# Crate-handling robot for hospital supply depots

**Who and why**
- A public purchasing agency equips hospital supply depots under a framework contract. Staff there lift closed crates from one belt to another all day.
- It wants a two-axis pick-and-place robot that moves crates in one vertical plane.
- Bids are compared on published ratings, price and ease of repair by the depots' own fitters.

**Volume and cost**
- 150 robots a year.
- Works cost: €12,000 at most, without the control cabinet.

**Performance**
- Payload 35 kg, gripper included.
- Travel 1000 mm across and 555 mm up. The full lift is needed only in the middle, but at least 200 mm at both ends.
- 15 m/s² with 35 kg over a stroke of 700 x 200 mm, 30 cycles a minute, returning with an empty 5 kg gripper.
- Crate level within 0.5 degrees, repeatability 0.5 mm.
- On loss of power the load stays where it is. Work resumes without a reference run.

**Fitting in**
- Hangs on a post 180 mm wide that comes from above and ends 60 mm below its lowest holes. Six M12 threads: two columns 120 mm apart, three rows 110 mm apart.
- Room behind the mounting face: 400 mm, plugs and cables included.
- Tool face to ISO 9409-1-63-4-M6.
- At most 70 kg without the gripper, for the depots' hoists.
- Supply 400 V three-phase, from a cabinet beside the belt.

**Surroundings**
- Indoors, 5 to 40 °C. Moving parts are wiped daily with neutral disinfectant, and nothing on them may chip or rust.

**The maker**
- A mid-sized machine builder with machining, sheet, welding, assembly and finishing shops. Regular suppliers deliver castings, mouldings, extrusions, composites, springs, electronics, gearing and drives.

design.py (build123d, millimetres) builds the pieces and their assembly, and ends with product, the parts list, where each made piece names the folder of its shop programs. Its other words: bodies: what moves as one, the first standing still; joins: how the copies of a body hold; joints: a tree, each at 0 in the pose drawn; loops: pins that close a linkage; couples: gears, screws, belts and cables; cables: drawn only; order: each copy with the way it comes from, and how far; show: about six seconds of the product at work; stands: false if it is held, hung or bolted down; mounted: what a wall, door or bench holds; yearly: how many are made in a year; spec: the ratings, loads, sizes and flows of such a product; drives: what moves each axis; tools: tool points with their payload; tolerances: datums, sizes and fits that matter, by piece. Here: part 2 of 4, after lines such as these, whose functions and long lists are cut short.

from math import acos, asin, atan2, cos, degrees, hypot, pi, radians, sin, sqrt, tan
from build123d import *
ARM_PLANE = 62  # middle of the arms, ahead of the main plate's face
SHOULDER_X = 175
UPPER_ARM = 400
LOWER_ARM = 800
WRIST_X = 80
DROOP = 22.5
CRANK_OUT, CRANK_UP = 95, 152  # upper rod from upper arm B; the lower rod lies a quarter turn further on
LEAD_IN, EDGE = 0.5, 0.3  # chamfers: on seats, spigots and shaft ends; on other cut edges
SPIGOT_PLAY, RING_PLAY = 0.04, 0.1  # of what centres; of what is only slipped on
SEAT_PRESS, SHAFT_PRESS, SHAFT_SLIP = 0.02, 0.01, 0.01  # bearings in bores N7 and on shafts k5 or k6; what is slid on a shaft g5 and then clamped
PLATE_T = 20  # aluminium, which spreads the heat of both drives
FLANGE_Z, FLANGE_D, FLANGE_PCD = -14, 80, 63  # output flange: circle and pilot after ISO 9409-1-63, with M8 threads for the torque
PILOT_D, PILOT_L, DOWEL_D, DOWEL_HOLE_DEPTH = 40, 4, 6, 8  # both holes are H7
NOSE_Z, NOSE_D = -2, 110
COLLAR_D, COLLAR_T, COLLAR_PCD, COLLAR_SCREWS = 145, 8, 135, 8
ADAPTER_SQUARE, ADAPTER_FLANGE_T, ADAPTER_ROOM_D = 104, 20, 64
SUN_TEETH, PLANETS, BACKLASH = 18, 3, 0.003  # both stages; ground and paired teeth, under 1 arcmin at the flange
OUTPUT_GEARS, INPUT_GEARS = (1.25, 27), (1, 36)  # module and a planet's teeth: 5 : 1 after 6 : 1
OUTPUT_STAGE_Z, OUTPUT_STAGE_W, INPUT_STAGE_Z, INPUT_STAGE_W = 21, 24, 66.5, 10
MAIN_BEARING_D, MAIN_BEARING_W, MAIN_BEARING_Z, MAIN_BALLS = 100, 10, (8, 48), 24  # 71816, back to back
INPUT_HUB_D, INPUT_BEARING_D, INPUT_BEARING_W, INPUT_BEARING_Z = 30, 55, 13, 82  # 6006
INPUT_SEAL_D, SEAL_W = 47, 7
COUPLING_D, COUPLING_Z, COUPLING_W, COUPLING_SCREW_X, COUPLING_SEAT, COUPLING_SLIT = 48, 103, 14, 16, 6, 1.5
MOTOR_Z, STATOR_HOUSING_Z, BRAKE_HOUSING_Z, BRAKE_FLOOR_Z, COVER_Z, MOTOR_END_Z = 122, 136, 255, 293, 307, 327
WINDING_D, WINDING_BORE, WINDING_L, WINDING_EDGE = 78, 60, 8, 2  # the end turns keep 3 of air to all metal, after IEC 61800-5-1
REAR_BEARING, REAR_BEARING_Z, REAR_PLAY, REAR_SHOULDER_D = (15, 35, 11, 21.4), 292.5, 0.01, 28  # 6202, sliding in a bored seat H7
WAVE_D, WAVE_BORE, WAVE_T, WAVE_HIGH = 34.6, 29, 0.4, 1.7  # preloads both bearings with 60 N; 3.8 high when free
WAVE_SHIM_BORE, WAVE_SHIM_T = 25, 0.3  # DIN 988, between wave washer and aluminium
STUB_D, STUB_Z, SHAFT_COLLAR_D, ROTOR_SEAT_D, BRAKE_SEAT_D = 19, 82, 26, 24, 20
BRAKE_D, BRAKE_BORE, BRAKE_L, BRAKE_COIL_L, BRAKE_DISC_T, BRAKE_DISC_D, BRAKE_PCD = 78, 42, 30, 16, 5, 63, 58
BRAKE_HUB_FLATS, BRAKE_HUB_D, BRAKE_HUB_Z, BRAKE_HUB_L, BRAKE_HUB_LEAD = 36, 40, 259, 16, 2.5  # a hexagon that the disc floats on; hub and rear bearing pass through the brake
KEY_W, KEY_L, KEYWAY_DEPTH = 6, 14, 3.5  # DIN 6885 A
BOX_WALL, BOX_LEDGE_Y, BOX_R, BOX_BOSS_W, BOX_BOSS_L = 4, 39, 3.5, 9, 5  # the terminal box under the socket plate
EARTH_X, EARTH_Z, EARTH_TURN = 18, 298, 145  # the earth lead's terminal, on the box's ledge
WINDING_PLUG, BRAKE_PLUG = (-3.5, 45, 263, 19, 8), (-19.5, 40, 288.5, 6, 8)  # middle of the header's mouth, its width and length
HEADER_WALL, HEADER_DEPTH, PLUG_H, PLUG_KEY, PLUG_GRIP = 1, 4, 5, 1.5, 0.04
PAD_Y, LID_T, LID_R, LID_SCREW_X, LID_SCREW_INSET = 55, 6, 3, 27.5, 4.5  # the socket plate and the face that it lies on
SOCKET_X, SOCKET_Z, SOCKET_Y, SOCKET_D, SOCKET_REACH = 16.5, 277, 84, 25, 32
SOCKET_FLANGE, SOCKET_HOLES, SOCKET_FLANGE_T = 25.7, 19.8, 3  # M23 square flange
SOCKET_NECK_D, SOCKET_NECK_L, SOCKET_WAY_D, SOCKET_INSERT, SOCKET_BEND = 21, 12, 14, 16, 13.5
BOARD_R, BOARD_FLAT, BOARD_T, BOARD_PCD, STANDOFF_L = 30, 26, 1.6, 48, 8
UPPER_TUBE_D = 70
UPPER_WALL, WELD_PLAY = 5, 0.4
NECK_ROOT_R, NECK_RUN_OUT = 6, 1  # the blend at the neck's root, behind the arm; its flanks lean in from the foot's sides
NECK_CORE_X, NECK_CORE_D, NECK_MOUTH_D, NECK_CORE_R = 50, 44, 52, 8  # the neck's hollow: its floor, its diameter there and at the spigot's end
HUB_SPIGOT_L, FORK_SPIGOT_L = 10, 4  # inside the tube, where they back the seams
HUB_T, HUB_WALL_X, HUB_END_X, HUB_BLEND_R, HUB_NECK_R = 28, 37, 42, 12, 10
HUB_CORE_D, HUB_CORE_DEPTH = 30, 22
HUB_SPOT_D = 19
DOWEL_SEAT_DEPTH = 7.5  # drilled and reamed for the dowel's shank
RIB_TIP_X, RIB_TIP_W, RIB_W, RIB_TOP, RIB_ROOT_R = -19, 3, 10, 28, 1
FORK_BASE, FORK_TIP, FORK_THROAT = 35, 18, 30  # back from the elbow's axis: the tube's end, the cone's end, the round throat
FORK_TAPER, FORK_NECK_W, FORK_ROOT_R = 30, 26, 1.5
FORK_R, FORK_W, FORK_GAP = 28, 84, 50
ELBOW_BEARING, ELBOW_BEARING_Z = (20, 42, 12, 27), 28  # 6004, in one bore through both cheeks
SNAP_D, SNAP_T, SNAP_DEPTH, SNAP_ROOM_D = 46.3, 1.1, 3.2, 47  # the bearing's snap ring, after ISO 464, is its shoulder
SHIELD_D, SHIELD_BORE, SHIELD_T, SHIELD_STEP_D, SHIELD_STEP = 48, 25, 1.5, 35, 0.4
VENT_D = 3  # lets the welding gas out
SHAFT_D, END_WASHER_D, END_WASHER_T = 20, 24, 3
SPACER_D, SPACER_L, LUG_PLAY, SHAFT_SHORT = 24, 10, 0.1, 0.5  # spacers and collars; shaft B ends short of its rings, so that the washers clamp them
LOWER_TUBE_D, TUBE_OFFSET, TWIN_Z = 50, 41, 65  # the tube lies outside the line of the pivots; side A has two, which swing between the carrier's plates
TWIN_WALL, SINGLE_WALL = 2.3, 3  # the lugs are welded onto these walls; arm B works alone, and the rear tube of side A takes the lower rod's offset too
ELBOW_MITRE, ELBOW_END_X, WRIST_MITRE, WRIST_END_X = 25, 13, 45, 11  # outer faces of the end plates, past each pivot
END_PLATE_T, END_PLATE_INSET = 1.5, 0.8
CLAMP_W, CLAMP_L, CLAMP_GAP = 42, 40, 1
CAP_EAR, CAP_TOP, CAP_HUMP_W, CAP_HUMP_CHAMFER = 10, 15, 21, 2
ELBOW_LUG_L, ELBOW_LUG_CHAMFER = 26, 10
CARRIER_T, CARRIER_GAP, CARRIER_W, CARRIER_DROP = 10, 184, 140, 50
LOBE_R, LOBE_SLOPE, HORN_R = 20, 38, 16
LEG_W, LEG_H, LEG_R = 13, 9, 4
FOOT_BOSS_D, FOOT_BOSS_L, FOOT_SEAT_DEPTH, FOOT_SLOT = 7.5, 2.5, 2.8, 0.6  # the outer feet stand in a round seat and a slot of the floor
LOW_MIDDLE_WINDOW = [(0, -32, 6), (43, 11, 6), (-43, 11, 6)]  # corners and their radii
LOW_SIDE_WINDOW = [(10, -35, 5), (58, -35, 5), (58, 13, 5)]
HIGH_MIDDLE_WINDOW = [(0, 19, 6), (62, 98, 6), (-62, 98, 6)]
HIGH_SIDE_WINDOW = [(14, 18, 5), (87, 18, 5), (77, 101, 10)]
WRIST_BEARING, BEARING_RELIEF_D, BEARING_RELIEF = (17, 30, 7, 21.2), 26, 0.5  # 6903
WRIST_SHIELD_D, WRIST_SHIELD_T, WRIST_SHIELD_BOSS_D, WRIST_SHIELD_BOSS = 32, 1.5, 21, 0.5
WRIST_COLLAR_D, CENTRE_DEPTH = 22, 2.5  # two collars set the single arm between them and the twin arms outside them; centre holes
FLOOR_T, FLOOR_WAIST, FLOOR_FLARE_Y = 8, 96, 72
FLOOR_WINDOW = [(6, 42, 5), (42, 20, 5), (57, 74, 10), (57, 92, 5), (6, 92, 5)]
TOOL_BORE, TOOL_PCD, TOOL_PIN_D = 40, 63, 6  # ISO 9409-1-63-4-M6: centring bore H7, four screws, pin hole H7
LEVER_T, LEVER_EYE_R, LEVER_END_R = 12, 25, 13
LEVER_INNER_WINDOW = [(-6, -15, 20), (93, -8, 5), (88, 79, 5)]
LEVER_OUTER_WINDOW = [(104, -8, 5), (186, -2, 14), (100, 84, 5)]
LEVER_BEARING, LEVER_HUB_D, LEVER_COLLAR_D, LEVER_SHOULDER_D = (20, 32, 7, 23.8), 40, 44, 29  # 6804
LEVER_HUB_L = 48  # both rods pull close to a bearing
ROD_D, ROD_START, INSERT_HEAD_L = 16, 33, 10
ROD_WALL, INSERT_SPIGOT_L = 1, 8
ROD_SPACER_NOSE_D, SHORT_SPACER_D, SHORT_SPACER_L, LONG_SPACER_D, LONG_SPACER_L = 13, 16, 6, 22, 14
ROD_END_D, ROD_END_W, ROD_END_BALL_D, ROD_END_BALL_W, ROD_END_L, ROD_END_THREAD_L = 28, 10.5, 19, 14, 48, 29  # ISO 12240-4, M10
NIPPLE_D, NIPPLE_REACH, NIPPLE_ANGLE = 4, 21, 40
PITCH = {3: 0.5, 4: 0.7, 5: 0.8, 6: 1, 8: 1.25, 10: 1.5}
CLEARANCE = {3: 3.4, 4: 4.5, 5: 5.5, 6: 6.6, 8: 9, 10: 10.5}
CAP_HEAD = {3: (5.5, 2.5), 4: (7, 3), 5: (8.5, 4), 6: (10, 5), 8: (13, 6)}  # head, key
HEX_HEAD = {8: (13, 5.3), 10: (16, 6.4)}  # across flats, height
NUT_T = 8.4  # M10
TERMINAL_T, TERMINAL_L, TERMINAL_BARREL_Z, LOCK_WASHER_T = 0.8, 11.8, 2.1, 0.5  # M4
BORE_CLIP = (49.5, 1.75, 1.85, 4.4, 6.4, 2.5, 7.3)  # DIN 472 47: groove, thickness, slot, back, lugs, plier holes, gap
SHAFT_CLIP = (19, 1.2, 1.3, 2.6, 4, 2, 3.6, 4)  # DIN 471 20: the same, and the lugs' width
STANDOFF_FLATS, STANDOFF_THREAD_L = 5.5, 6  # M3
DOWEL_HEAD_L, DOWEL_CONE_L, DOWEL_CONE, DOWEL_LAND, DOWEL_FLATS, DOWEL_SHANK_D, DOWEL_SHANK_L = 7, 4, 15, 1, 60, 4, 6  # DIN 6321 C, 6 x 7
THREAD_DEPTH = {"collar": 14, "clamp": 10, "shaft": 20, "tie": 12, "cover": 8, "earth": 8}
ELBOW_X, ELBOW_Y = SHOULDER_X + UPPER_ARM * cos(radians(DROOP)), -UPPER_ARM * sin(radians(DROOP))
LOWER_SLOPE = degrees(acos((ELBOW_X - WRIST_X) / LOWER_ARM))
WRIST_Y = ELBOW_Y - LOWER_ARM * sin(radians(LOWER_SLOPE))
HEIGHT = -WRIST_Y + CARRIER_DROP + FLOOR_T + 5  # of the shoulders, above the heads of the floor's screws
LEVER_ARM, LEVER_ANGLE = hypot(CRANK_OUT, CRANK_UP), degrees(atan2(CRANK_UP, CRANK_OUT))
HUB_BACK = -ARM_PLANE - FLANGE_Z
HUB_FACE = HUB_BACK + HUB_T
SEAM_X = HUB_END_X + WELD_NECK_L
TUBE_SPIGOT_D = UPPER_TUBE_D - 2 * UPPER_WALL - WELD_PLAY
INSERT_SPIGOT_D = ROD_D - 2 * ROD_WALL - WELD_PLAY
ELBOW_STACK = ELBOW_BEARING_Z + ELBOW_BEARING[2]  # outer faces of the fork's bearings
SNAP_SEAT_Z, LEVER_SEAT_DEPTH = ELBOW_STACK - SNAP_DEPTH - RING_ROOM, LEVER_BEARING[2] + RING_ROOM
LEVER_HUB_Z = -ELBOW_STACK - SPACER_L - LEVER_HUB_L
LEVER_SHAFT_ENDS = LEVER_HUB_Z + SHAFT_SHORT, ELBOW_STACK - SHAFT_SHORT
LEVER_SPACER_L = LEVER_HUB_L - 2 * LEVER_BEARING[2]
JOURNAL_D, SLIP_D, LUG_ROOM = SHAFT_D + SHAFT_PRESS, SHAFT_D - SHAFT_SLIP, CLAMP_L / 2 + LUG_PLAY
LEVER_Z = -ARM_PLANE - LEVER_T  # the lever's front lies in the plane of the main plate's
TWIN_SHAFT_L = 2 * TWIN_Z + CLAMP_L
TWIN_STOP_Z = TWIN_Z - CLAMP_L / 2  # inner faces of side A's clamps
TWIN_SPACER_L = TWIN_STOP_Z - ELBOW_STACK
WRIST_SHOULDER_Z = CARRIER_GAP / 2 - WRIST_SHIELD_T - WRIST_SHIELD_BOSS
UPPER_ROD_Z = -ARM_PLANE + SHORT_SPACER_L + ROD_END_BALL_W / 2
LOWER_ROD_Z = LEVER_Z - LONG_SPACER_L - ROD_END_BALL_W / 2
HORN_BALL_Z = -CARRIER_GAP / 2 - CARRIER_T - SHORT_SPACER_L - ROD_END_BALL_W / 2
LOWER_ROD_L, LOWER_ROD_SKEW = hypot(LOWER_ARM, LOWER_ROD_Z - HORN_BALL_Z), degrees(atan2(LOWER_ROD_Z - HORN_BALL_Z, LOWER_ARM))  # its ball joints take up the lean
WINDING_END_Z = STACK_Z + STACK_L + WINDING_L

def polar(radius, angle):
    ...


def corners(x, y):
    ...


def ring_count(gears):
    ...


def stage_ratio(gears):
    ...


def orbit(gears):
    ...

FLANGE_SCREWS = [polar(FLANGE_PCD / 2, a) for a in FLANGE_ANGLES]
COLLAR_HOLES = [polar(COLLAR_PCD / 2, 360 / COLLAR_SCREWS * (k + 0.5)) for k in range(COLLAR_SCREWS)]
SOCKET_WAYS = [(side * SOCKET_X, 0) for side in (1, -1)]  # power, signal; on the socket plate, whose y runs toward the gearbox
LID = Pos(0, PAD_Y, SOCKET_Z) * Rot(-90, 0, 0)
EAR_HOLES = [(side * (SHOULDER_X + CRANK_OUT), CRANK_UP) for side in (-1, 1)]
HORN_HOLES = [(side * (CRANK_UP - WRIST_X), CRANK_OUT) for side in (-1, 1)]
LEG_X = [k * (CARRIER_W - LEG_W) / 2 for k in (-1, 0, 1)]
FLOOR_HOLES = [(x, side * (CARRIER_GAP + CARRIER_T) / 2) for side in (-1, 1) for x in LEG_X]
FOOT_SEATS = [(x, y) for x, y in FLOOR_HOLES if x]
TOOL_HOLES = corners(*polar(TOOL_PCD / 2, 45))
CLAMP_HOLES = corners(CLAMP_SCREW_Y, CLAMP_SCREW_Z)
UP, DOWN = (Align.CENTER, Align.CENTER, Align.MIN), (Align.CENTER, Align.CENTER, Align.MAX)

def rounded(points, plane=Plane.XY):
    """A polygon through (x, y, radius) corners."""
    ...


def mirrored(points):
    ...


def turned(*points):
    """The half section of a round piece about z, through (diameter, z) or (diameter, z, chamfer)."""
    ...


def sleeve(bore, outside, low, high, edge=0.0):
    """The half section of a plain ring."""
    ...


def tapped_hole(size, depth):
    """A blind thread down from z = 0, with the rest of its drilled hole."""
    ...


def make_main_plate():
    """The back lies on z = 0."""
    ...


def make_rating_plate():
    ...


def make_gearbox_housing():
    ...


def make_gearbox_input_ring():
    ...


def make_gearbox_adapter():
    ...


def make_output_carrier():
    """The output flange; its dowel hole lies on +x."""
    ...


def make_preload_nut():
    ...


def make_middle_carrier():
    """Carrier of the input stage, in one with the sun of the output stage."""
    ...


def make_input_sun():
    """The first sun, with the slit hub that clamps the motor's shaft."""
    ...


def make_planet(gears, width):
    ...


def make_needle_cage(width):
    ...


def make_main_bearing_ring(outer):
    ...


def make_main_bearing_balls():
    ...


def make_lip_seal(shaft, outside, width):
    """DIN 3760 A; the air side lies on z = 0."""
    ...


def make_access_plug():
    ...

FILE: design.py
def make_brake_armature():
    """Drawn released, against the coil body."""
    coil = BRAKE_FLOOR_Z - BRAKE_COIL_L
    with BuildPart() as plate:
        revolve(sleeve(BRAKE_BORE, BRAKE_D - 1, BRAKE_FLOOR_Z - BRAKE_L + 4 + BRAKE_DISC_T + 0.2, coil), Axis.Z)
        with Locations((0, 0, coil)):
            with PolarLocations(BRAKE_D / 2 - 4, 3, 30):
                Hole(2.55)
    return plate.part


def make_brake_disc():
    with BuildPart() as disc:
        with BuildSketch(Plane.XY.offset(BRAKE_FLOOR_Z - BRAKE_L + 4.1)):
            Circle(BRAKE_DISC_D / 2)
            RegularPolygon((BRAKE_HUB_FLATS + SPIGOT_PLAY) / 2, 6, major_radius=False, rotation=30, mode=Mode.SUBTRACT)
        extrude(amount=BRAKE_DISC_T)
    return disc.part


def make_brake_hub():
    end = BRAKE_HUB_Z + BRAKE_HUB_L
    with BuildPart() as hub:
        revolve(turned((BRAKE_SEAT_D, BRAKE_HUB_Z, LEAD_IN), (BRAKE_HUB_D, BRAKE_HUB_Z, EDGE), (BRAKE_HUB_D, end, BRAKE_HUB_LEAD), (BRAKE_SEAT_D, end)), Axis.Z)
        with BuildSketch(Plane.XY.offset(BRAKE_HUB_Z)):
            RegularPolygon(BRAKE_HUB_FLATS / 2, 6, major_radius=False, rotation=30)
            Rectangle(KEY_W + SHAFT_SLIP, BRAKE_SEAT_D / 2 + KEY_W - KEYWAY_DEPTH + 0.3, align=(Align.CENTER, Align.MIN), mode=Mode.SUBTRACT)
        extrude(amount=BRAKE_HUB_L, mode=Mode.INTERSECT)
    return hub.part


def plug_mouth(size):
    """The middle of a header's mouth; z points out of it, and y toward the gearbox."""
    return Pos(*size[:3]) * Rot(-90, 0, 0)


def plug_nose(size, grip=0.0):
    """One corner is cut off, so that it goes in one way only."""
    with BuildSketch() as nose:
        Rectangle(size[3] - 2 * HEADER_WALL + grip, size[4] - 2 * HEADER_WALL + grip)
        chamfer(nose.vertices().sort_by_distance((size[3], size[4], 0))[0], PLUG_KEY)
    return nose.sketch


def make_winding_header():
    """Its foot is potted with the rear end turns."""
    x, y, _, wide, long = WINDING_PLUG
    with BuildPart() as header:
        with Locations(plug_mouth(WINDING_PLUG)):
            Box(wide, long, HEADER_DEPTH + HEADER_WALL, align=DOWN)
        with Locations((x, y - HEADER_DEPTH, WINDING_END_Z)):
            Box(wide, y - HEADER_DEPTH - WINDING_BORE / 2, 2 * HEADER_WALL, align=(Align.CENTER, Align.MAX, Align.MIN))
        extrude(plug_mouth(WINDING_PLUG) * plug_nose(WINDING_PLUG), HEADER_DEPTH, dir=(0, -1, 0), mode=Mode.SUBTRACT)
    return header.part


def make_brake_header():
    """It sits on the coil body."""
    with BuildPart() as header:
        with Locations(plug_mouth(BRAKE_PLUG)):
            Box(*BRAKE_PLUG[3:], BRAKE_D / 4, align=DOWN)
        with Locations((0, 0, BRAKE_FLOOR_Z)):
            Cylinder(BRAKE_D / 2, BRAKE_L, align=DOWN, mode=Mode.SUBTRACT)
        extrude(plug_mouth(BRAKE_PLUG) * plug_nose(BRAKE_PLUG), HEADER_DEPTH, dir=(0, -1, 0), mode=Mode.SUBTRACT)
    return header.part


def make_plug(size):
    with BuildPart() as plug:
        Box(*size[3:], PLUG_H, align=UP)
        extrude(plug_nose(size, PLUG_GRIP), HEADER_DEPTH - LEAD_IN, dir=(0, 0, -1))
        chamfer(plug.edges().group_by(Axis.Z)[0], EDGE)
    return plug.part


def make_socket_base():
    with BuildPart() as base:
        with BuildSketch():
            RectangleRounded(SOCKET_FLANGE, SOCKET_FLANGE, 2.5)
            with Locations(*corners(SOCKET_HOLES / 2, SOCKET_HOLES / 2)):
                Circle(3.2 / 2, mode=Mode.SUBTRACT)
        extrude(amount=SOCKET_FLANGE_T)
        revolve(turned((0, 0), (SOCKET_NECK_D, 0), (SOCKET_NECK_D, SOCKET_NECK_L - 5), (SOCKET_NECK_D - 4, SOCKET_NECK_L - 5), (SOCKET_NECK_D - 4, SOCKET_NECK_L, LEAD_IN), (0, SOCKET_NECK_L)), Axis.Z)
        Hole(SOCKET_WAY_D / 2)
    return base.part


def make_socket(pins, pin_d):
    """The angled head, which swivels on its base; it stands on the base's origin and its mouth faces -y."""
    high = SOCKET_Y - PAD_Y - LID_T
    with BuildPart() as head:
        with BuildLine(Plane.YZ) as way:
            FilletPolyline((0, SOCKET_NECK_L - 5), (0, high), (-SOCKET_INSERT, high), radius=SOCKET_BEND)
        with BuildSketch(Plane.XY.offset(SOCKET_NECK_L - 5)):
            Circle(SOCKET_NECK_D / 2)
            Circle((SOCKET_NECK_D - 4) / 2, mode=Mode.SUBTRACT)
        sweep(path=way.line)
        with BuildPart(mode=Mode.PRIVATE) as barrel:
            revolve(turned((0, SOCKET_INSERT), (SOCKET_D, SOCKET_INSERT, 1), (SOCKET_D, SOCKET_REACH - 2), (23, SOCKET_REACH - 2), (23, SOCKET_REACH), (20, SOCKET_REACH), (20, SOCKET_INSERT + 6), (0, SOCKET_INSERT + 6)), Axis.Z)
            with Locations((0, 0, SOCKET_INSERT + 6)):
                with PolarLocations(6.5, pins):
                    Cylinder(pin_d / 2, 8, align=UP)
        with Locations(Location((0, 0, high), (90, 0, 0))):
            add(barrel.part)
    return head.part


def make_ring_terminal():
    with BuildPart() as terminal:
        with BuildSketch():
            Circle(8.5 / 2)
            Rectangle(TERMINAL_L, 3.4, align=(Align.MIN, Align.CENTER))
            Circle(4.3 / 2, mode=Mode.SUBTRACT)
        extrude(amount=TERMINAL_T)
        with BuildSketch(Plane.YZ.offset(7)):
            with Locations((0, TERMINAL_BARREL_Z)):
                Circle(2)
                Circle(1.2, mode=Mode.SUBTRACT)
        extrude(amount=TERMINAL_L - 7)
    return terminal.part


# ================================================================ upper arm
def hub_neck():
    """The neck and its spigot, with a blend at the root as far as the foot reaches."""
    half, spigot, root, end = UPPER_TUBE_D / 2, TUBE_SPIGOT_D / 2, HUB_END_X + NECK_ROOT_R, SEAM_X + HUB_SPIGOT_L
    with BuildPart() as neck:
        with BuildSketch():
            with Locations((root, half + NECK_ROOT_R)):
                Rectangle(NECK_ROOT_R, NECK_ROOT_R, align=(Align.MAX, Align.MAX))
                Circle(NECK_ROOT_R, mode=Mode.SUBTRACT)
        revolve(axis=Axis.X)
        extrude(rounded([(HUB_END_X, -half, 0), (root, NECK_RUN_OUT - half, 0), (root, half - NECK_RUN_OUT, 0), (HUB_END_X, half, 0)]), -HUB_BACK, dir=(0, 0, -1), mode=Mode.INTERSECT)
        revolve(rounded([(HUB_END_X, 0, 0), (end, 0, 0), (end, spigot, 0), (SEAM_X, spigot, 0), (SEAM_X, half, 0), (HUB_END_X, half, 0)]), Axis.X)
    return neck.part


def neck_core():
    """The hollow of the hub's neck, whose wall thins toward the seam."""
    end = SEAM_X + HUB_SPIGOT_L
    with BuildPart() as core:
        revolve(rounded([(NECK_CORE_X, 0, 0), (end, 0, 0), (end, NECK_MOUTH_D / 2, 0), (NECK_CORE_X, NECK_CORE_D / 2, NECK_CORE_R)]), Axis.X)
    return core.part


def hub_casting(stock=0):
    """The hub before its back is faced and drilled."""
    back, half = HUB_BACK - stock, UPPER_TUBE_D / 2
    with BuildPart() as hub:
        with BuildSketch(Plane.XY.offset(back)) as foot:
            Circle(FLANGE_D / 2)
            Rectangle(HUB_END_X, UPPER_TUBE_D, align=(Align.MIN, Align.CENTER))
            fillet([v for v in foot.vertices() if 0 < v.X < HUB_WALL_X], HUB_NECK_R)
        extrude(amount=HUB_FACE - back)
        with BuildSketch(Plane.YZ.offset(HUB_WALL_X)):
            Circle(half)
            Rectangle(UPPER_TUBE_D, -HUB_FACE, align=(Align.CENTER, Align.MAX))
            with Locations((0, HUB_FACE)):
                Rectangle(UPPER_TUBE_D, half, align=(Align.CENTER, Align.MAX), mode=Mode.SUBTRACT)
        extrude(amount=HUB_END_X - HUB_WALL_X)
        with BuildSketch(Plane.XZ):  # blend between face and wall
            with Locations((HUB_WALL_X - HUB_BLEND_R, HUB_FACE + HUB_BLEND_R)):
                Rectangle(HUB_BLEND_R, HUB_BLEND_R, align=(Align.MIN, Align.MAX))
                Circle(HUB_BLEND_R, mode=Mode.SUBTRACT)
        extrude(amount=half, both=True)
        with BuildPart():  # rib
            with BuildSketch(Plane.XZ):
                Polygon((RIB_TIP_X, HUB_FACE), (HUB_WALL_X, HUB_FACE), (HUB_WALL_X, RIB_TOP), align=None)
            extrude(amount=RIB_W, both=True)
            with BuildSketch():
                Polygon((RIB_TIP_X, -RIB_TIP_W / 2), (HUB_WALL_X, -RIB_W / 2), (HUB_WALL_X, RIB_W / 2), (RIB_TIP_X, RIB_TIP_W / 2), align=None)
            extrude(amount=half, both=True, mode=Mode.INTERSECT)
        flanks = [f for f in hub.faces().filter_by(GeomType.PLANE) if abs(f.normal_at().Y) > 0.9 and abs(f.center().Y) < RIB_W]
        fillet([edge for flank in flanks for edge in flank.edges().sort_by(SortBy.LENGTH)[:-1]], RIB_ROOT_R)
        add(hub_neck())
        add(neck_core(), mode=Mode.SUBTRACT)
        revolve(turned((0, back - PILOT_L), (PILOT_D - SPIGOT_PLAY + 2 * stock, back - PILOT_L, LEAD_IN), (PILOT_D - SPIGOT_PLAY + 2 * stock, back), (0, back)), Axis.Z)
        revolve(turned((0, back - PILOT_L), (HUB_CORE_D, back - PILOT_L), (HUB_CORE_D, HUB_BACK + HUB_CORE_DEPTH, 3), (0, HUB_BACK + HUB_CORE_DEPTH)), Axis.Z, mode=Mode.SUBTRACT)
    return hub.part


def make_arm_hub():
    with BuildPart() as hub:
        add(hub_casting())
        with Locations(*[(x, y, HUB_FACE) for x, y in FLANGE_SCREWS]):
            Cylinder(CLEARANCE[8] / 2, HUB_T, align=DOWN, mode=Mode.SUBTRACT)
        with Locations(*[(x, y, HUB_FACE) for x, y in (FLANGE_SCREWS[0], FLANGE_SCREWS[-1])]):
            Cylinder(HUB_SPOT_D / 2, HUB_BLEND_R, align=UP, mode=Mode.SUBTRACT)
        with Locations((FLANGE_PCD / 2, 0, HUB_BACK)):
            Cylinder((DOWEL_SHANK_D - SEAT_PRESS) / 2, DOWEL_SEAT_DEPTH, align=UP, mode=Mode.SUBTRACT)
            Cone(DOWEL_SHANK_D / 2 + EDGE, DOWEL_SHANK_D / 2 - EDGE, 2 * EDGE, align=UP, mode=Mode.SUBTRACT)
    return hub.part


def make_upper_tube():
    """Drawn as welded: both seams fill a vee down to the spigot, and are ground flush. The vees are left out"""
    with BuildPart() as tube:
        with BuildSketch(Plane.YZ.offset(SEAM_X)):
            Circle(UPPER_TUBE_D / 2)
            Circle(UPPER_TUBE_D / 2 - UPPER_WALL, mode=Mode.SUBTRACT)
        extrude(amount=UPPER_ARM - FORK_BASE - SEAM_X)
    return tube.part


def fork_throat():
    """The round room between the cheeks."""
    with BuildPart() as throat:
        Cylinder(FORK_THROAT, FORK_GAP)
        fillet(throat.edges().filter_by(GeomType.CIRCLE), FORK_ROOT_R)
    return throat.part


def fork_casting():
    """The fork before it is bored; the elbow's axis is z."""
    half, neck = UPPER_TUBE_D / 2, FORK_NECK_W / 2
    x, y = polar(FORK_R, degrees(atan2(neck, -FORK_BASE) - acos(FORK_R / hypot(FORK_BASE, neck))))
    with BuildPart() as fork:
        with BuildSketch():  # drop-shaped cheeks
            Polygon((x, y), (-FORK_BASE, neck), (-FORK_BASE, -neck), (x, -y), align=None)
            Circle(FORK_R)
        extrude(amount=FORK_W / 2, both=True)
        Box(FORK_W, FORK_W, FORK_GAP, mode=Mode.SUBTRACT)
        with BuildSketch():  # they flare from the tube at 45 degrees
            Polygon((-FORK_BASE, 0), (FORK_BASE, 0), (FORK_BASE, half + 2 * FORK_BASE), (-FORK_BASE, half), align=None)
        revolve(axis=Axis.X, mode=Mode.INTERSECT)
        with BuildSketch():  # spigot and cone
            Polygon((-FORK_BASE - FORK_SPIGOT_L, 0), (-FORK_TIP, 0), (-FORK_TIP, half - (FORK_BASE - FORK_TIP) * tan(radians(FORK_TAPER))), (-FORK_BASE, half),
                    (-FORK_BASE, TUBE_SPIGOT_D / 2), (LEAD_IN - FORK_BASE - FORK_SPIGOT_L, TUBE_SPIGOT_D / 2), (-FORK_BASE - FORK_SPIGOT_L, TUBE_SPIGOT_D / 2 - LEAD_IN), align=None)
        revolve(axis=Axis.X)
        add(fork_throat(), mode=Mode.SUBTRACT)
    return fork.part


def make_fork():
    seat, inner, outer, floor = ELBOW_BEARING[1] - SEAT_PRESS, FORK_GAP / 2, FORK_W / 2, SNAP_SEAT_Z
    with BuildPart() as fork:
        add(fork_casting())
        for side in (1, -1):
            room = [(0, inner), (SHIELD_D, inner), (SHIELD_D, inner + SHIELD_T), (seat, inner + SHIELD_T), (seat, floor - LEAD_IN), (seat + 2 * LEAD_IN, floor), (SNAP_ROOM_D, floor),
                    (SNAP_ROOM_D, outer - SHIELD_T), (SHIELD_D, outer - SHIELD_T), (SHIELD_D, outer), (0, outer)]
            revolve(turned(*[(d, side * z) for d, z in room]), Axis.Z, mode=Mode.SUBTRACT)
        with Locations(Location((-FORK_THROAT, 0, 0), (0, 90, 0))):
            Hole(VENT_D / 2, FORK_BASE + FORK_SPIGOT_L - FORK_THROAT)
    return fork.part


def make_elbow_shield():
    outside, step = SHIELD_D - RING_PLAY, SHIELD_T - SHIELD_STEP
    with BuildPart() as shield:
        revolve(turned((SHIELD_BORE, 0), (outside, 0), (outside, SHIELD_T, EDGE), (SHIELD_STEP_D, SHIELD_T), (SHIELD_STEP_D - 2 * SHIELD_STEP, step), (SHIELD_BORE, step)), Axis.Z)
    return shield.part


def elbow_journal(end):
    """From the collar outward, as (diameter, z): the press seat of the fork's bearing, then the seat for what is slid on."""
    slip = [(JOURNAL_D, ELBOW_STACK), (SLIP_D, ELBOW_STACK), (SLIP_D, end, LEAD_IN)] if end > ELBOW_STACK else [(JOURNAL_D, end, LEAD_IN)]
    return [(SPACER_D, ELBOW_BEARING_Z), (JOURNAL_D, ELBOW_BEARING_Z), *slip, (0, end)]


def other_end(profile):
    return [(d, -z, *edge) for d, z, *edge in reversed(profile)]


def make_twin_shaft():
    """Elbow A: a lower arm is clamped on each end."""
    half = elbow_journal(TWIN_SHAFT_L / 2)
    with BuildPart() as shaft:
        revolve(turned(*other_end(half), *half), Axis.Z)
    return shaft.part


def make_lever_shaft():
    """Elbow B: the lower arm is clamped between two collars inside the fork, and the lever turns behind it."""
    (rear, front), middle = LEVER_SHAFT_ENDS, [(SLIP_D, LUG_ROOM), (SPACER_D, LUG_ROOM, LEAD_IN)]
    with BuildPart() as shaft:
        revolve(turned(*other_end(middle + elbow_journal(-rear)), *middle, *elbow_journal(front)), Axis.Z)
        with Locations((0, 0, front), Location((0, 0, rear), (180, 0, 0))):
            add(tapped_hole(10, THREAD_DEPTH["shaft"]), mode=Mode.SUBTRACT)
    return shaft.part


def make_spacer(bore, outside, length):
    with BuildPart() as spacer:
        revolve(sleeve(bore, outside, 0, length, EDGE), Axis.Z)
    return spacer.part


def make_shaft_spacer():
    return make_spacer(SHAFT_D + RING_PLAY, SPACER_D, SPACER_L)


def make_lever_spacer():
    return make_spacer(SHAFT_D + RING_PLAY, SPACER_D, LEVER_SPACER_L)


def make_twin_spacer():
    """The stop for a clamp of side A."""
    return make_spacer(SHAFT_D + RING_PLAY, SPACER_D, TWIN_SPACER_L)


def make_end_washer():
    """Hardened: it bridges from the screw's head to an inner ring, clear of the shaft's end."""
    return make_spacer(CLEARANCE[10], END_WASHER_D, END_WASHER_T)


# ================================================================ lower arm
def mitre_plane(at_wrist):
    """The cut at one end of the lower tube; z points out of the tube."""
    x, way, angle = (LOWER_ARM + WRIST_END_X, 1, WRIST_MITRE) if at_wrist else (ELBOW_END_X, -1, ELBOW_MITRE)
    out = (way * cos(radians(angle)), -sin(radians(angle)), 0)
    return Plane((x - way * END_PLATE_T / cos(radians(angle)), -TUBE_OFFSET, 0), x_dir=(0, 0, 1), z_dir=out)


def lower_tube(wall):
    with BuildPart() as tube:
        with BuildSketch(Plane.YZ.offset(-LOWER_TUBE_D)):
            with Locations((-TUBE_OFFSET, 0)):
                Circle(LOWER_TUBE_D / 2)
                Circle(LOWER_TUBE_D / 2 - wall, mode=Mode.SUBTRACT)
        extrude(amount=LOWER_ARM + 2 * LOWER_TUBE_D)
        for at_wrist in (False, True):
            split(bisect_by=mitre_plane(at_wrist), keep=Keep.BOTTOM)
        chamfer([end.outer_wire().edge() for end in tube.faces().filter_by(GeomType.PLANE)], EDGE)
    return tube.part


def make_lower_tube_a():
    return lower_tube(TWIN_WALL)


def make_lower_tube_b():
    return lower_tube(SINGLE_WALL)


def make_end_plate(mitre, vent):
    half = LOWER_TUBE_D / 2 - END_PLATE_INSET
    with BuildPart() as plate:
        with BuildSketch():
            Ellipse(half, half / cos(radians(mitre)))
            if vent:
                Circle(VENT_D / 2, mode=Mode.SUBTRACT)
        extrude(amount=END_PLATE_T)
    return plate.part


def make_elbow_end_plate():
    return make_end_plate(ELBOW_MITRE, vent=False)


def make_wrist_end_plate():
    return make_end_plate(WRIST_MITRE, vent=True)


def saddle():
    """The lower tube's section, which the lugs sit on."""
    with BuildSketch(Plane.YZ) as sketch:
        with Locations((-TUBE_OFFSET, 0)):
            Circle(LOWER_TUBE_D / 2)
    return sketch.sketch


def make_elbow_lug():
    """Its half bore opens toward -x."""
    face, top = CLAMP_GAP / 2, CLAMP_W / 2
    with BuildPart() as lug:
        with BuildSketch():
            Polygon((face, -TUBE_OFFSET), (ELBOW_LUG_L, -TUBE_OFFSET), (ELBOW_LUG_L, top - ELBOW_LUG_CHAMFER), (ELBOW_LUG_L - ELBOW_LUG_CHAMFER, top), (face, top), align=None)
            Circle(SHAFT_D / 2, mode=Mode.SUBTRACT)
        extrude(amount=CLAMP_L / 2, both=True)
        extrude(saddle(), CLAMP_W, both=True, mode=Mode.SUBTRACT)
        with Locations(*[Location((face, y, z), (0, -90, 0)) for y, z in CLAMP_HOLES]):
            add(tapped_hole(5, THREAD_DEPTH["clamp"]), mode=Mode.SUBTRACT)
    return lug.part

def make_wrist_lug():
    """Its half bore opens toward +y."""
    face = -CLAMP_GAP / 2
    with BuildPart() as lug:
        with BuildSketch():
            with Locations((0, face)):
                Rectangle(CLAMP_W, TUBE_OFFSET + face, align=(Align.CENTER, Align.MAX))
            Circle(SHAFT_D / 2, mode=Mode.SUBTRACT)
        extrude(amount=CLAMP_L / 2, both=True)
        extrude(saddle(), CLAMP_W, both=True, mode=Mode.SUBTRACT)
        with Locations(*[Location((x, face, z), (-90, 0, 0)) for x, z in CLAMP_HOLES]):
            add(tapped_hole(5, THREAD_DEPTH["clamp"]), mode=Mode.SUBTRACT)
    return lug.part


def make_clamp_cap():
    """The shaft lies along y, the screws come down along z."""
    with BuildPart() as cap:
        with BuildSketch(Plane.XZ):
            with Locations((0, CLAMP_GAP / 2)):
                Rectangle(CLAMP_W, CAP_EAR - CLAMP_GAP / 2, align=(Align.CENTER, Align.MIN))
                Rectangle(CAP_HUMP_W, CAP_TOP - CLAMP_GAP / 2, align=(Align.CENTER, Align.MIN))
            Circle(SHAFT_D / 2, mode=Mode.SUBTRACT)
        extrude(amount=CLAMP_L / 2, both=True)
        chamfer(cap.edges().filter_by(Axis.Y).group_by(Axis.Z)[-1], CAP_HUMP_CHAMFER)
        with Locations(*CLAMP_HOLES):
            Hole(CLEARANCE[5] / 2)
    return cap.part


# ================================================================ carrier
def carrier_outline(tall):
    """The cut blank of a carrier plate; tall: with the horns that take the lower rod."""
    side, floor = CARRIER_W / 2, -CARRIER_DROP
    x, y = polar(LOBE_R, LOBE_SLOPE - 90)
    half = [(side, floor, 0), (side, y - (WRIST_X + x - side) * tan(radians(LOBE_SLOPE)), 3), (WRIST_X + x, y, 0), (WRIST_X, 0, 0)]
    windows = [LOW_MIDDLE_WINDOW, LOW_SIDE_WINDOW, mirrored(LOW_SIDE_WINDOW)]
    with BuildSketch() as sketch:
        add(rounded(half + mirrored(half)))
        SlotCenterToCenter(2 * WRIST_X, 2 * LOBE_R)
        if tall:
            (horn_x, horn_y), span = HORN_HOLES[1], hypot(WRIST_X - HORN_HOLES[1][0], HORN_HOLES[1][1])
            lean = degrees(atan2(WRIST_X - horn_x, horn_y) + asin((LOBE_R - HORN_R) / span))
            x, y = polar(LOBE_R, lean)
            half = [(WRIST_X, 0, 0), (WRIST_X + x, y, 0), (horn_x + HORN_R * tan(radians(45 - lean / 2)), horn_y + HORN_R, HORN_R)]
            add(rounded(half + mirrored(half)))
            windows += [HIGH_MIDDLE_WINDOW, HIGH_SIDE_WINDOW, mirrored(HIGH_SIDE_WINDOW)]
        arch = [(LEG_W / 2, floor, 0), (side - LEG_W, floor, 0), (side - LEG_W, floor + LEG_H, LEG_R), (LEG_W / 2, floor + LEG_H, LEG_R)]
        for window in windows + [arch, mirrored(arch)]:
            add(rounded(window), mode=Mode.SUBTRACT)
    return sketch.sketch


def foot_boss():
    with BuildPart() as boss:
        revolve(turned((0, 0), (FOOT_BOSS_D - SPIGOT_PLAY, 0), (FOOT_BOSS_D - SPIGOT_PLAY, FOOT_BOSS_L, EDGE), (0, FOOT_BOSS_L)), Axis.Z)
    return boss.part


def make_carrier_plate(tall):
    """The inner face, with the bearings' pockets, lies on z = 0."""
    seat, deep = WRIST_BEARING[1] - SEAT_PRESS, WRIST_BEARING[2]
    with BuildPart() as pocket:
        revolve(turned((0, 0), (seat + 2 * LEAD_IN, 0), (seat, LEAD_IN), (seat, deep), (BEARING_RELIEF_D, deep), (BEARING_RELIEF_D, deep + BEARING_RELIEF), (0, deep + BEARING_RELIEF)), Axis.Z)
    with BuildPart() as plate:
        extrude(carrier_outline(tall), CARRIER_T, dir=(0, 0, 1))
        with Locations((-WRIST_X, 0), (WRIST_X, 0)):
            add(pocket.part, mode=Mode.SUBTRACT)
        for x in LEG_X:
            with Locations(Location((x, -CARRIER_DROP, CARRIER_T / 2), (90, 0, 0))):
                boss = FOOT_BOSS_L if x else 0
                if boss:
                    add(foot_boss())
                with Locations((0, 0, boss)):
                    add(tapped_hole(5, THREAD_DEPTH["clamp"] + boss), mode=Mode.SUBTRACT)
        if tall:
            with Locations(*HORN_HOLES):
                Hole(10 / 2)  # M10
    return plate.part


def make_carrier_front():
    return make_carrier_plate(tall=False)


def make_carrier_back():
    return make_carrier_plate(tall=True)


def floor_outline():
    side, end = CARRIER_W / 2, CARRIER_GAP / 2 + CARRIER_T
    half = [(side, -end, 1), (side, -FLOOR_FLARE_Y, 20), (FLOOR_WAIST / 2, 0, 40), (side, FLOOR_FLARE_Y, 20), (side, end, 1)]
    with BuildSketch() as sketch:
        add(rounded(half + mirrored(half)))
        for window in (FLOOR_WINDOW, mirrored(FLOOR_WINDOW)):
            with PolarLocations(0, 2):
                add(rounded(window), mode=Mode.SUBTRACT)
    return sketch.sketch


def foot_seat(x, y):
    """Round on side A; a slot on side B, which only squares the plate."""
    with BuildSketch(Plane.XY.offset(FLOOR_T)) as seat:
        with Locations((x, y)):
            if x < 0:
                Circle(FOOT_BOSS_D / 2)
            else:
                SlotCenterToCenter(FOOT_SLOT, FOOT_BOSS_D)
    return seat.sketch


def make_carrier_floor():
    """The tool's face lies on z = 0."""
    with BuildPart() as floor:
        extrude(floor_outline(), FLOOR_T, dir=(0, 0, 1))
        Hole(TOOL_BORE / 2)
        Cone(TOOL_BORE / 2 + LEAD_IN, TOOL_BORE / 2, LEAD_IN, align=UP, mode=Mode.SUBTRACT)
        with Locations(*TOOL_HOLES):
            Hole(6 / 2)  # M6
        with Locations((TOOL_PCD / 2, 0)):
            Hole(TOOL_PIN_D / 2)
        with Locations(*FLOOR_HOLES):
            Hole(CLEARANCE[5] / 2)
        for x, y in FOOT_SEATS:
            extrude(foot_seat(x, y), FOOT_SEAT_DEPTH, dir=(0, 0, -1), mode=Mode.SUBTRACT)
    return floor.part


def make_wrist_shaft():
    end, journal = CARRIER_GAP / 2 + WRIST_BEARING[2], WRIST_BEARING[0] + SHAFT_PRESS
    half = [(SLIP_D, LUG_ROOM), (WRIST_COLLAR_D, LUG_ROOM, EDGE), (WRIST_COLLAR_D, TWIN_STOP_Z, EDGE), (SLIP_D, TWIN_STOP_Z), (SLIP_D, WRIST_SHOULDER_Z), (journal, WRIST_SHOULDER_Z), (journal, end, LEAD_IN),
            (2 * CENTRE_DEPTH * tan(radians(30)), end), (0, end - CENTRE_DEPTH)]
    with BuildPart() as shaft:
        revolve(turned(*other_end(half), *half), Axis.Z)
    return shaft.part


def make_wrist_shield():
    """Turns with the shaft; its boss bears on the inner ring."""
    bore, top = WRIST_BEARING[0] + RING_PLAY, WRIST_SHIELD_T + WRIST_SHIELD_BOSS
    with BuildPart() as shield:
        revolve(turned((bore, 0), (WRIST_SHIELD_D, 0), (WRIST_SHIELD_D, WRIST_SHIELD_T, EDGE), (WRIST_SHIELD_BOSS_D, WRIST_SHIELD_T), (WRIST_SHIELD_BOSS_D, top), (bore, top)), Axis.Z)
    return shield.part


# ================================================================ levelling linkage
def lever_outline():
    """Two equal arms, along x and y, with a lattice between them."""
    lean = degrees(asin((LEVER_EYE_R - LEVER_END_R) / LEVER_ARM))
    swapped = lambda points: [(y, x, radius) for x, y, radius in reversed(points)]
    (side_x, side_y), (top_x, top_y) = polar(LEVER_END_R, lean - 90), polar(LEVER_END_R, 45)
    half = [(*polar(LEVER_EYE_R, lean - 90), 0), (LEVER_ARM + side_x, side_y, 0), (LEVER_ARM + top_x, top_y, 0)]
    with BuildSketch() as sketch:
        add(rounded(half + swapped(half)))
        Circle(LEVER_EYE_R)
        with Locations((LEVER_ARM, 0), (0, LEVER_ARM)):
            Circle(LEVER_END_R)
        for window in (LEVER_INNER_WINDOW, LEVER_OUTER_WINDOW):
            add([rounded(window), rounded(swapped(window))], mode=Mode.SUBTRACT)
    return sketch.sketch


def make_lever():
    with BuildPart() as lever:
        extrude(lever_outline(), LEVER_T, dir=(0, 0, 1))
        Hole(LEVER_HUB_D / 2)
        with Locations((LEVER_ARM, 0), (0, LEVER_ARM)):
            Hole(10 / 2)  # M10
    return lever.part


def make_lever_hub():
    seat, wide, collar = LEVER_BEARING[1] - SEAT_PRESS, LEVER_SEAT_DEPTH, LEVER_Z + LEVER_T - LEVER_HUB_Z
    with BuildPart() as hub:
        revolve(turned((seat, 0, LEAD_IN), (LEVER_HUB_D - WELD_PLAY, 0, LEAD_IN), (LEVER_HUB_D - WELD_PLAY, collar), (LEVER_COLLAR_D, collar), (LEVER_COLLAR_D, LEVER_HUB_L, LEAD_IN), (seat, LEVER_HUB_L, LEAD_IN),
                       (seat, LEVER_HUB_L - wide), (LEVER_SHOULDER_D, LEVER_HUB_L - wide), (LEVER_SHOULDER_D, wide), (seat, wide)), Axis.Z)
    return hub.part


def make_rod_tube(length):
    with BuildPart() as tube:
        revolve(sleeve(ROD_D - 2 * ROD_WALL, ROD_D, ROD_START + INSERT_HEAD_L, length - ROD_START - INSERT_HEAD_L), Axis.Z)
    return tube.part


def make_upper_rod():
    return make_rod_tube(UPPER_ARM)


def make_lower_rod():
    return make_rod_tube(LOWER_ROD_L)


def make_rod_insert():
    """Tapped M10, right-hand at one end of a rod and left-hand at the other."""
    end = INSERT_HEAD_L + INSERT_SPIGOT_L
    with BuildPart() as insert:
        revolve(turned((10, 0), (ROD_D, 0, EDGE), (ROD_D, INSERT_HEAD_L), (INSERT_SPIGOT_D, INSERT_HEAD_L), (INSERT_SPIGOT_D, end, LEAD_IN), (10, end)), Axis.Z)
    return insert.part


def spacer_cone(foot):
    return 2 * (foot - ROD_SPACER_NOSE_D) / 3


def make_rod_spacer(foot, length):
    """Its nose is no wider than the ball's flat, so that the eye can tilt."""
    with BuildPart() as spacer:
        revolve(turned((CLEARANCE[10], 0), (foot, 0, EDGE), (foot, length - spacer_cone(foot)), (ROD_SPACER_NOSE_D, length), (CLEARANCE[10], length)), Axis.Z)
    return spacer.part


def make_short_spacer():
    return make_rod_spacer(SHORT_SPACER_D, SHORT_SPACER_L)


def make_long_spacer():
    return make_rod_spacer(LONG_SPACER_D, LONG_SPACER_L)


def make_rod_end():
    """The ball's bore lies along z, the stud along +x."""
    with BuildPart() as eye:
        Cylinder(ROD_END_D / 2, ROD_END_W)
        fillet(eye.edges().filter_by(GeomType.CIRCLE), 1.5)
        with BuildSketch():
            Polygon((ROD_END_BALL_D / 2, 0), (ROD_END_L, 0), (ROD_END_L, 4), (ROD_END_L - 1, 5), (ROD_END_L - ROD_END_THREAD_L, 5), (ROD_END_D / 2, 5.2), (ROD_END_BALL_D / 2, 5.2), align=None)
        revolve(axis=Axis.X)
        with Locations(Rot(0, 0, -NIPPLE_ANGLE) * Rot(0, 90, 0)):  # grease nipple
            Cylinder(NIPPLE_D / 2 - 0.5, NIPPLE_REACH - 1, align=UP)
            with Locations((0, 0, NIPPLE_REACH)):
                Cylinder(NIPPLE_D / 2, 3, align=DOWN)
        Sphere(ROD_END_BALL_D / 2 + 0.03, mode=Mode.SUBTRACT)
    return eye.part


def make_rod_end_ball():
    with BuildPart() as ball:
        Sphere(ROD_END_BALL_D / 2)
        Box(ROD_END_D, ROD_END_D, ROD_END_BALL_W, mode=Mode.INTERSECT)
        Hole(10 / 2)
    return ball.part


# ================================================================ standard parts
def make_cap_screw(size, length):
    head, key = CAP_HEAD[size]
    with BuildPart() as screw:
        revolve(turned((0, -length), (size, -length, 0.12 * size), (size, 0), (head, 0), (head, size, 0.08 * size), (0, size)), Axis.Z)
        with BuildSketch(Plane.XY.offset(size)):
            RegularPolygon(key / 2, 6, major_radius=False)
        extrude(amount=-0.55 * size, mode=Mode.SUBTRACT)
    return screw.part


def hexagon(flats, height):
    """A hexagon on z = 0 with turned corners."""
    with BuildPart() as head:
        with BuildSketch():
            RegularPolygon(flats / 2, 6, major_radius=False)
        extrude(amount=height)
        edge = 0.06 * flats
        revolve(turned((0, 0), (flats - 0.2, 0), (1.2 * flats, edge), (1.2 * flats, height - edge), (flats - 0.2, height), (0, height)), Axis.Z, mode=Mode.INTERSECT)
    return head.part


def make_hex_screw(size, length):
    with BuildPart() as screw:
        add(hexagon(*HEX_HEAD[size]))
        revolve(turned((0, -length), (size, -length, 0.6), (size, 0), (0, 0)), Axis.Z)
    return screw.part


def make_nut():
    with BuildPart() as nut:
        add(hexagon(HEX_HEAD[10][0], NUT_T))
        Hole(10 / 2)
    return nut.part


def make_lock_washer():
    """DIN 6798 A for M4, pressed flat."""
    with BuildPart() as washer:
        with BuildSketch():
            Circle(8 / 2)
            Circle(4.3 / 2, mode=Mode.SUBTRACT)
            with PolarLocations(8 / 2, 11):
                Rectangle(2, 0.4, mode=Mode.SUBTRACT)
        extrude(amount=LOCK_WASHER_T)
    return washer.part


def make_wave_shim():
    with BuildPart() as shim:
        revolve(sleeve(WAVE_SHIM_BORE + RING_PLAY, REAR_BEARING[1] - RING_PLAY, 0, WAVE_SHIM_T), Axis.Z)
    return shim.part


def make_wave_washer():
    """Three waves, at their working height."""
    wave = (WAVE_HIGH - WAVE_T) / 2
    rims = [Edge.make_spline([(*polar(d / 2, a), wave + wave * cos(radians(3 * a))) for a in range(0, 360, 10)], periodic=True) for d in (WAVE_BORE, WAVE_D)]
    with BuildPart() as washer:
        extrude(Face.make_surface_from_curves(*rims), WAVE_T, dir=(0, 0, 1))
    return washer.part


def make_standoff():
    undercut = 1.5 * PITCH[3]
    with BuildPart() as standoff:
        Cylinder(0.59 * STANDOFF_FLATS, STANDOFF_L, align=UP)
        chamfer(standoff.edges().filter_by(GeomType.CIRCLE), 0.08 * STANDOFF_FLATS)
        with BuildSketch():
            RegularPolygon(STANDOFF_FLATS / 2, 6, major_radius=False, rotation=30)
        extrude(amount=STANDOFF_L, mode=Mode.INTERSECT)
        with Locations((0, 0, STANDOFF_L)):
            Cylinder(3 / 2, STANDOFF_THREAD_L, align=DOWN, mode=Mode.SUBTRACT)  # M3
        Cylinder(3 / 2 - 0.65 * PITCH[3], undercut, align=DOWN)
        with Locations((0, 0, -undercut)):
            Cylinder(3 / 2, STANDOFF_THREAD_L - undercut, align=DOWN)  # M3
        chamfer(standoff.edges().group_by(Axis.Z)[0], 0.6 * PITCH[3])
    return standoff.part


def make_pin(diameter, length, edge):
    with BuildPart() as pin:
        revolve(turned((0, 0), (diameter, 0, edge), (diameter, length, edge), (0, length)), Axis.Z)
    return pin.part


def make_diamond_pin():
    """DIN 6321 C; its shoulder lies on z = 0. Only the two lands on y touch the flange's hole, so that the pilot centres the hub and the pin only clocks it."""
    head = DOWEL_D - SHAFT_SLIP
    waist = DOWEL_LAND / 2 + head / 2 * tan(radians(DOWEL_FLATS / 2))
    half = [(DOWEL_LAND / 2, -head / 2, 0), (waist, 0, 0), (DOWEL_LAND / 2, head / 2, 0)]
    with BuildPart() as pin:
        revolve(turned((0, -DOWEL_HEAD_L), (head - 2 * DOWEL_CONE_L * tan(radians(DOWEL_CONE)), -DOWEL_HEAD_L), (head, DOWEL_CONE_L - DOWEL_HEAD_L), (head, 0), (0, 0)), Axis.Z)
        extrude(rounded(half + mirrored(half)), DOWEL_HEAD_L, dir=(0, 0, -1), mode=Mode.INTERSECT)
        revolve(turned((0, 0), (DOWEL_SHANK_D, 0), (DOWEL_SHANK_D, DOWEL_SHANK_L, LEAD_IN), (0, DOWEL_SHANK_L)), Axis.Z)
    return pin.part


def make_key():
    with BuildPart() as key:
        with BuildSketch():
            SlotOverall(KEY_L, KEY_W)
        extrude(amount=KEY_W)
        chamfer(key.edges().group_by(Axis.Z)[0] + key.edges().group_by(Axis.Z)[-1], 0.3)
    return key.part


def make_bearing_ring(bearing, outer):
    """A sealed ball bearing's inner or outer ring."""
    bore, outside, width, land = bearing
    rim, ball = outside - (land - bore), (outside - bore) / 4
    with BuildPart() as ring:
        if outer:
            revolve(turned((land + 0.06, 0.3), (rim, 0.3), (rim, 0), (outside, 0, 0.3), (outside, width, 0.3), (rim, width), (rim, width - 0.3), (land + 0.06, width - 0.3)), Axis.Z)
        else:
            revolve(turned((bore, 0, 0.3), (land, 0), (land, width), (bore, width, 0.3)), Axis.Z)
        with Locations((0, 0, width / 2)):  # the row of balls, and its raceway in the inner ring
            Torus((bore + outside) / 4, ball / 2 if outer else ball / 2 + 0.03, mode=Mode.ADD if outer else Mode.SUBTRACT)
    return ring.part


def make_snap_bearing_ring():
    """The outer ring of an elbow bearing, as one with its snap ring"""
    low = ELBOW_BEARING[2] - SNAP_DEPTH
    with BuildPart() as ring:
        add(make_bearing_ring(ELBOW_BEARING, outer=True))
        revolve(sleeve(ELBOW_BEARING[1], SNAP_D, low, low + SNAP_T), Axis.Z)
    return ring.part


def make_bore_circlip():
    """DIN 472, as it sits in its groove."""
    groove, thickness, _, back, lug, hole, gap = BORE_CLIP
    outer = groove / 2
    reach, across = outer - lug + hole, gap / 2 + hole
    angle = asin(across / reach)
    with BuildPart() as ring:
        with BuildSketch() as flat:
            Circle(outer + back)
            with Locations((0, -0.2 * back)):
                Circle(outer - 0.8 * back, mode=Mode.SUBTRACT)  # off centre: the ring thins toward its lugs
            with Locations(Rot(0, 0, degrees(angle)) * Pos(-gap / 4, -outer)):
                Rectangle(2 * hole + gap / 2, 2 * lug)
            mirror(about=Plane.YZ)
            Circle(outer, mode=Mode.INTERSECT)
            Rectangle(gap, 2 * outer, align=(Align.CENTER, Align.MAX), mode=Mode.SUBTRACT)
            fillet(flat.vertices(), 0.2 * back)
            with Locations(*[(side * across, -reach * cos(angle)) for side in (-1, 1)]):
                Circle(hole / 2, mode=Mode.SUBTRACT)  # for the pliers
        extrude(amount=thickness)
    return ring.part


def make_shaft_circlip():
    """DIN 471, as it sits in its groove."""
    groove, thickness, _, back, lug, hole, gap, wide = SHAFT_CLIP
    inner, across = groove / 2, gap / 2 + wide / 2
    with BuildPart() as ring:
        with BuildSketch() as flat:
            with Locations((0, 0.2 * back)):
                Circle(inner + 0.8 * back)  # off centre: the ring thins toward its lugs
            with Locations((-across, -0.6 * inner), (across, -0.6 * inner)):
                Rectangle(wide, inner + lug, align=(Align.CENTER, Align.MAX))
            Circle(inner + lug, mode=Mode.INTERSECT)
            Circle(inner, mode=Mode.SUBTRACT)
            Rectangle(gap, inner + 2 * lug, align=(Align.CENTER, Align.MAX), mode=Mode.SUBTRACT)
            fillet(flat.vertices(), 0.15 * back)
            down = sqrt((inner + lug - hole) ** 2 - across**2)
            with Locations((-across, -down), (across, -down)):
                Circle(hole / 2, mode=Mode.SUBTRACT)  # for the pliers
        extrude(amount=thickness)
    return ring.part


# ================================================================ places
LINKAGE = Plane((0, -ARM_PLANE, HEIGHT), x_dir=(1, 0, 0), z_dir=(0, -1, 0)).location  # x across, y up, z toward the front
FLIP = Rot(180, 0, 0)
SIDES = (-1, 1)  # A, B


def at(x, y, z=0.0, angle=0.0):
    return LINKAGE * Pos(x, y, z) * Rot(0, 0, angle)


def lift(z):
    return Pos(0, 0, z)


def turn(angle):
    return Rot(0, 0, angle)


DRIVES = [Plane((side * SHOULDER_X, 0, HEIGHT), x_dir=(-1, 0, 0), z_dir=(0, 1, 0)).location for side in SIDES]
UPPER_ARMS = [at(side * SHOULDER_X, 0, 0, 90 - side * (90 + DROOP)) for side in SIDES]
FORKS = [arm * Pos(UPPER_ARM, 0) for arm in UPPER_ARMS]
LOWER_ARMS = [at(-ELBOW_X, ELBOW_Y, TWIN_Z, -LOWER_SLOPE), at(-ELBOW_X, ELBOW_Y, -TWIN_Z, -LOWER_SLOPE), at(ELBOW_X, ELBOW_Y, 0, 180 + LOWER_SLOPE) * FLIP]
CAPS = [arm * place for arm in LOWER_ARMS for place in (Plane((0, 0, 0), x_dir=(0, 1, 0), z_dir=(-1, 0, 0)).location, Pos(LOWER_ARM, 0) * Rot(-90, 0, 0))]
WRISTS = [at(side * WRIST_X, WRIST_Y) for side in SIDES]
CARRIER = at(0, WRIST_Y)
FLOOR = CARRIER * Pos(0, -CARRIER_DROP - FLOOR_T) * Rot(-90, 0, 0)
ELBOW_B = at(ELBOW_X, ELBOW_Y)
UPPER_ROD = at(*EAR_HOLES[1], UPPER_ROD_Z, -DROOP)
LOWER_ROD = at(ELBOW_X - CRANK_UP, ELBOW_Y + CRANK_OUT, LOWER_ROD_Z, 180 + LOWER_SLOPE) * Rot(0, LOWER_ROD_SKEW, 0)
EYES = [UPPER_ROD, UPPER_ROD * Pos(UPPER_ARM, 0) * turn(180), LOWER_ROD, LOWER_ROD * Pos(LOWER_ROD_L, 0) * turn(180) * FLIP]  # ear, lever, lever, carrier
STUDS = [eye * Pos(ROD_START, 0) * Rot(0, 90, 0) for eye in EYES]
BALLS = [at(*EAR_HOLES[1], UPPER_ROD_Z), ELBOW_B * Pos(CRANK_OUT, CRANK_UP, UPPER_ROD_Z), ELBOW_B * Pos(-CRANK_UP, CRANK_OUT, LOWER_ROD_Z) * FLIP, CARRIER * Pos(*HORN_HOLES[0], HORN_BALL_Z) * FLIP]
SOCKETS = [[drive * LID * Pos(x, y, LID_T) for x, y in SOCKET_WAYS] for drive in DRIVES]
EARTH = Pos(EARTH_X, BOX_LEDGE_Y, EARTH_Z) * Rot(-90, 0, 0) * turn(EARTH_TURN)

# Teeth in mesh: each stage's turn follows from the arm's; the input ring is clocked so that the coupling screw faces its plug.
OUTPUT_TURN = [90 + side * (90 + DROOP) for side in SIDES]
MIDDLE_TURN = [stage_ratio(OUTPUT_GEARS) * angle for angle in OUTPUT_TURN]
INPUT_RING_TURN = [(stage_ratio(INPUT_GEARS) * angle + 180 / SUN_TEETH) % (360 / SUN_TEETH) / (stage_ratio(INPUT_GEARS) - 1) for angle in MIDDLE_TURN]


def planet_places(gears, drive, carrier, ring, z):
    return [drive * turn(carrier + 360 / PLANETS * k) * Pos(orbit(gears), 0, z) * turn((ring - carrier) * ring_count(gears) / gears[1]) for k in range(PLANETS)]


OUTPUT_PLANETS = [place for drive, angle in zip(DRIVES, OUTPUT_TURN) for place in planet_places(OUTPUT_GEARS, drive, angle, 0, OUTPUT_STAGE_Z)]
INPUT_PLANETS = [place for drive, angle, ring in zip(DRIVES, MIDDLE_TURN, INPUT_RING_TURN) for place in planet_places(INPUT_GEARS, drive, angle, ring, INPUT_STAGE_Z)]


def placed(piece, places, *within):
    """A copy at each place, or one at each of the spots within each place."""
    return [place * spot * piece for place in places for spot in within or [Location()]]


def holes(points, z):
    return [Pos(x, y, z) for x, y in points]


def both_faces(z):
    return lift(z), FLIP * lift(z)


if __name__ == "__main__":
    input_bearing = (INPUT_HUB_D, INPUT_BEARING_D, INPUT_BEARING_W, 38)
    main_bearings = [lift(z) for z in MAIN_BEARING_Z]
    lever_bearings = [lift(LEVER_HUB_Z), lift(LEVER_HUB_Z + LEVER_BEARING[2] + LEVER_SPACER_L)]
    coupling = Pos(COUPLING_SCREW_X, 0, COUPLING_Z + COUPLING_W / 2) * Rot(-90, 0, 0)
    shaft_ends = [lift(ELBOW_STACK), lift(LEVER_HUB_Z) * FLIP]
    ball_face = lift(ROD_END_BALL_W / 2)
    assembly = Compound(children=[
        at(0, 0, -ARM_PLANE - PLATE_T) * make_main_plate(),  # Main plate-1
        at(0, 0, -ARM_PLANE) * make_rating_plate(),  # Rating plate-1
        *placed(make_gearbox_housing(), DRIVES),  # Gearbox housing
        *placed(make_gearbox_input_ring(), [drive * turn(a) for drive, a in zip(DRIVES, INPUT_RING_TURN)]),  # Gearbox input ring
        *placed(make_gearbox_adapter(), DRIVES),  # Gearbox adapter
        *placed(make_output_carrier(), [drive * turn(a) for drive, a in zip(DRIVES, OUTPUT_TURN)]),  # Output carrier
        *placed(make_preload_nut(), DRIVES),  # Preload nut
        *placed(make_main_bearing_ring(outer=True), DRIVES, *main_bearings),  # Output bearing outer ring
        *placed(make_main_bearing_ring(outer=False), DRIVES, *main_bearings),  # Output bearing inner ring
        *placed(make_main_bearing_balls(), DRIVES, *main_bearings),  # Output bearing balls
        *placed(make_lip_seal(FLANGE_D, MAIN_BEARING_D, SEAL_W), DRIVES, lift(NOSE_Z)),  # Output seal
        *placed(make_planet(OUTPUT_GEARS, OUTPUT_STAGE_W), OUTPUT_PLANETS),  # Output planet
        *placed(make_needle_cage(OUTPUT_STAGE_W), OUTPUT_PLANETS),  # Output needle cage
        *placed(make_middle_carrier(), [drive * turn(a) for drive, a in zip(DRIVES, MIDDLE_TURN)]),  # Middle carrier
        *placed(make_planet(INPUT_GEARS, INPUT_STAGE_W), INPUT_PLANETS),  # Input planet
        *placed(make_needle_cage(INPUT_STAGE_W), INPUT_PLANETS),  # Input needle cage
        *placed(make_input_sun(), DRIVES),  # Input sun
        *placed(make_bearing_ring(input_bearing, outer=True), DRIVES, lift(INPUT_BEARING_Z)),  # Input bearing outer ring
        *placed(make_bearing_ring(input_bearing, outer=False), DRIVES, lift(INPUT_BEARING_Z)),  # Input bearing inner ring
        *placed(make_lip_seal(INPUT_HUB_D, INPUT_SEAL_D, SEAL_W), DRIVES, lift(INPUT_BEARING_Z + INPUT_BEARING_W + SEAL_W) * FLIP),  # Input seal
        *placed(make_cap_screw(6, 20), DRIVES, coupling * lift(COUPLING_SEAT)),  # Coupling screw
        *placed(make_access_plug(), DRIVES, coupling * lift(ADAPTER_SQUARE / 2)),  # Access plug
        *placed(make_cap_screw(5, 20), DRIVES, *holes(COLLAR_HOLES, PLATE_T + COLLAR_T)),  # Gearbox screw
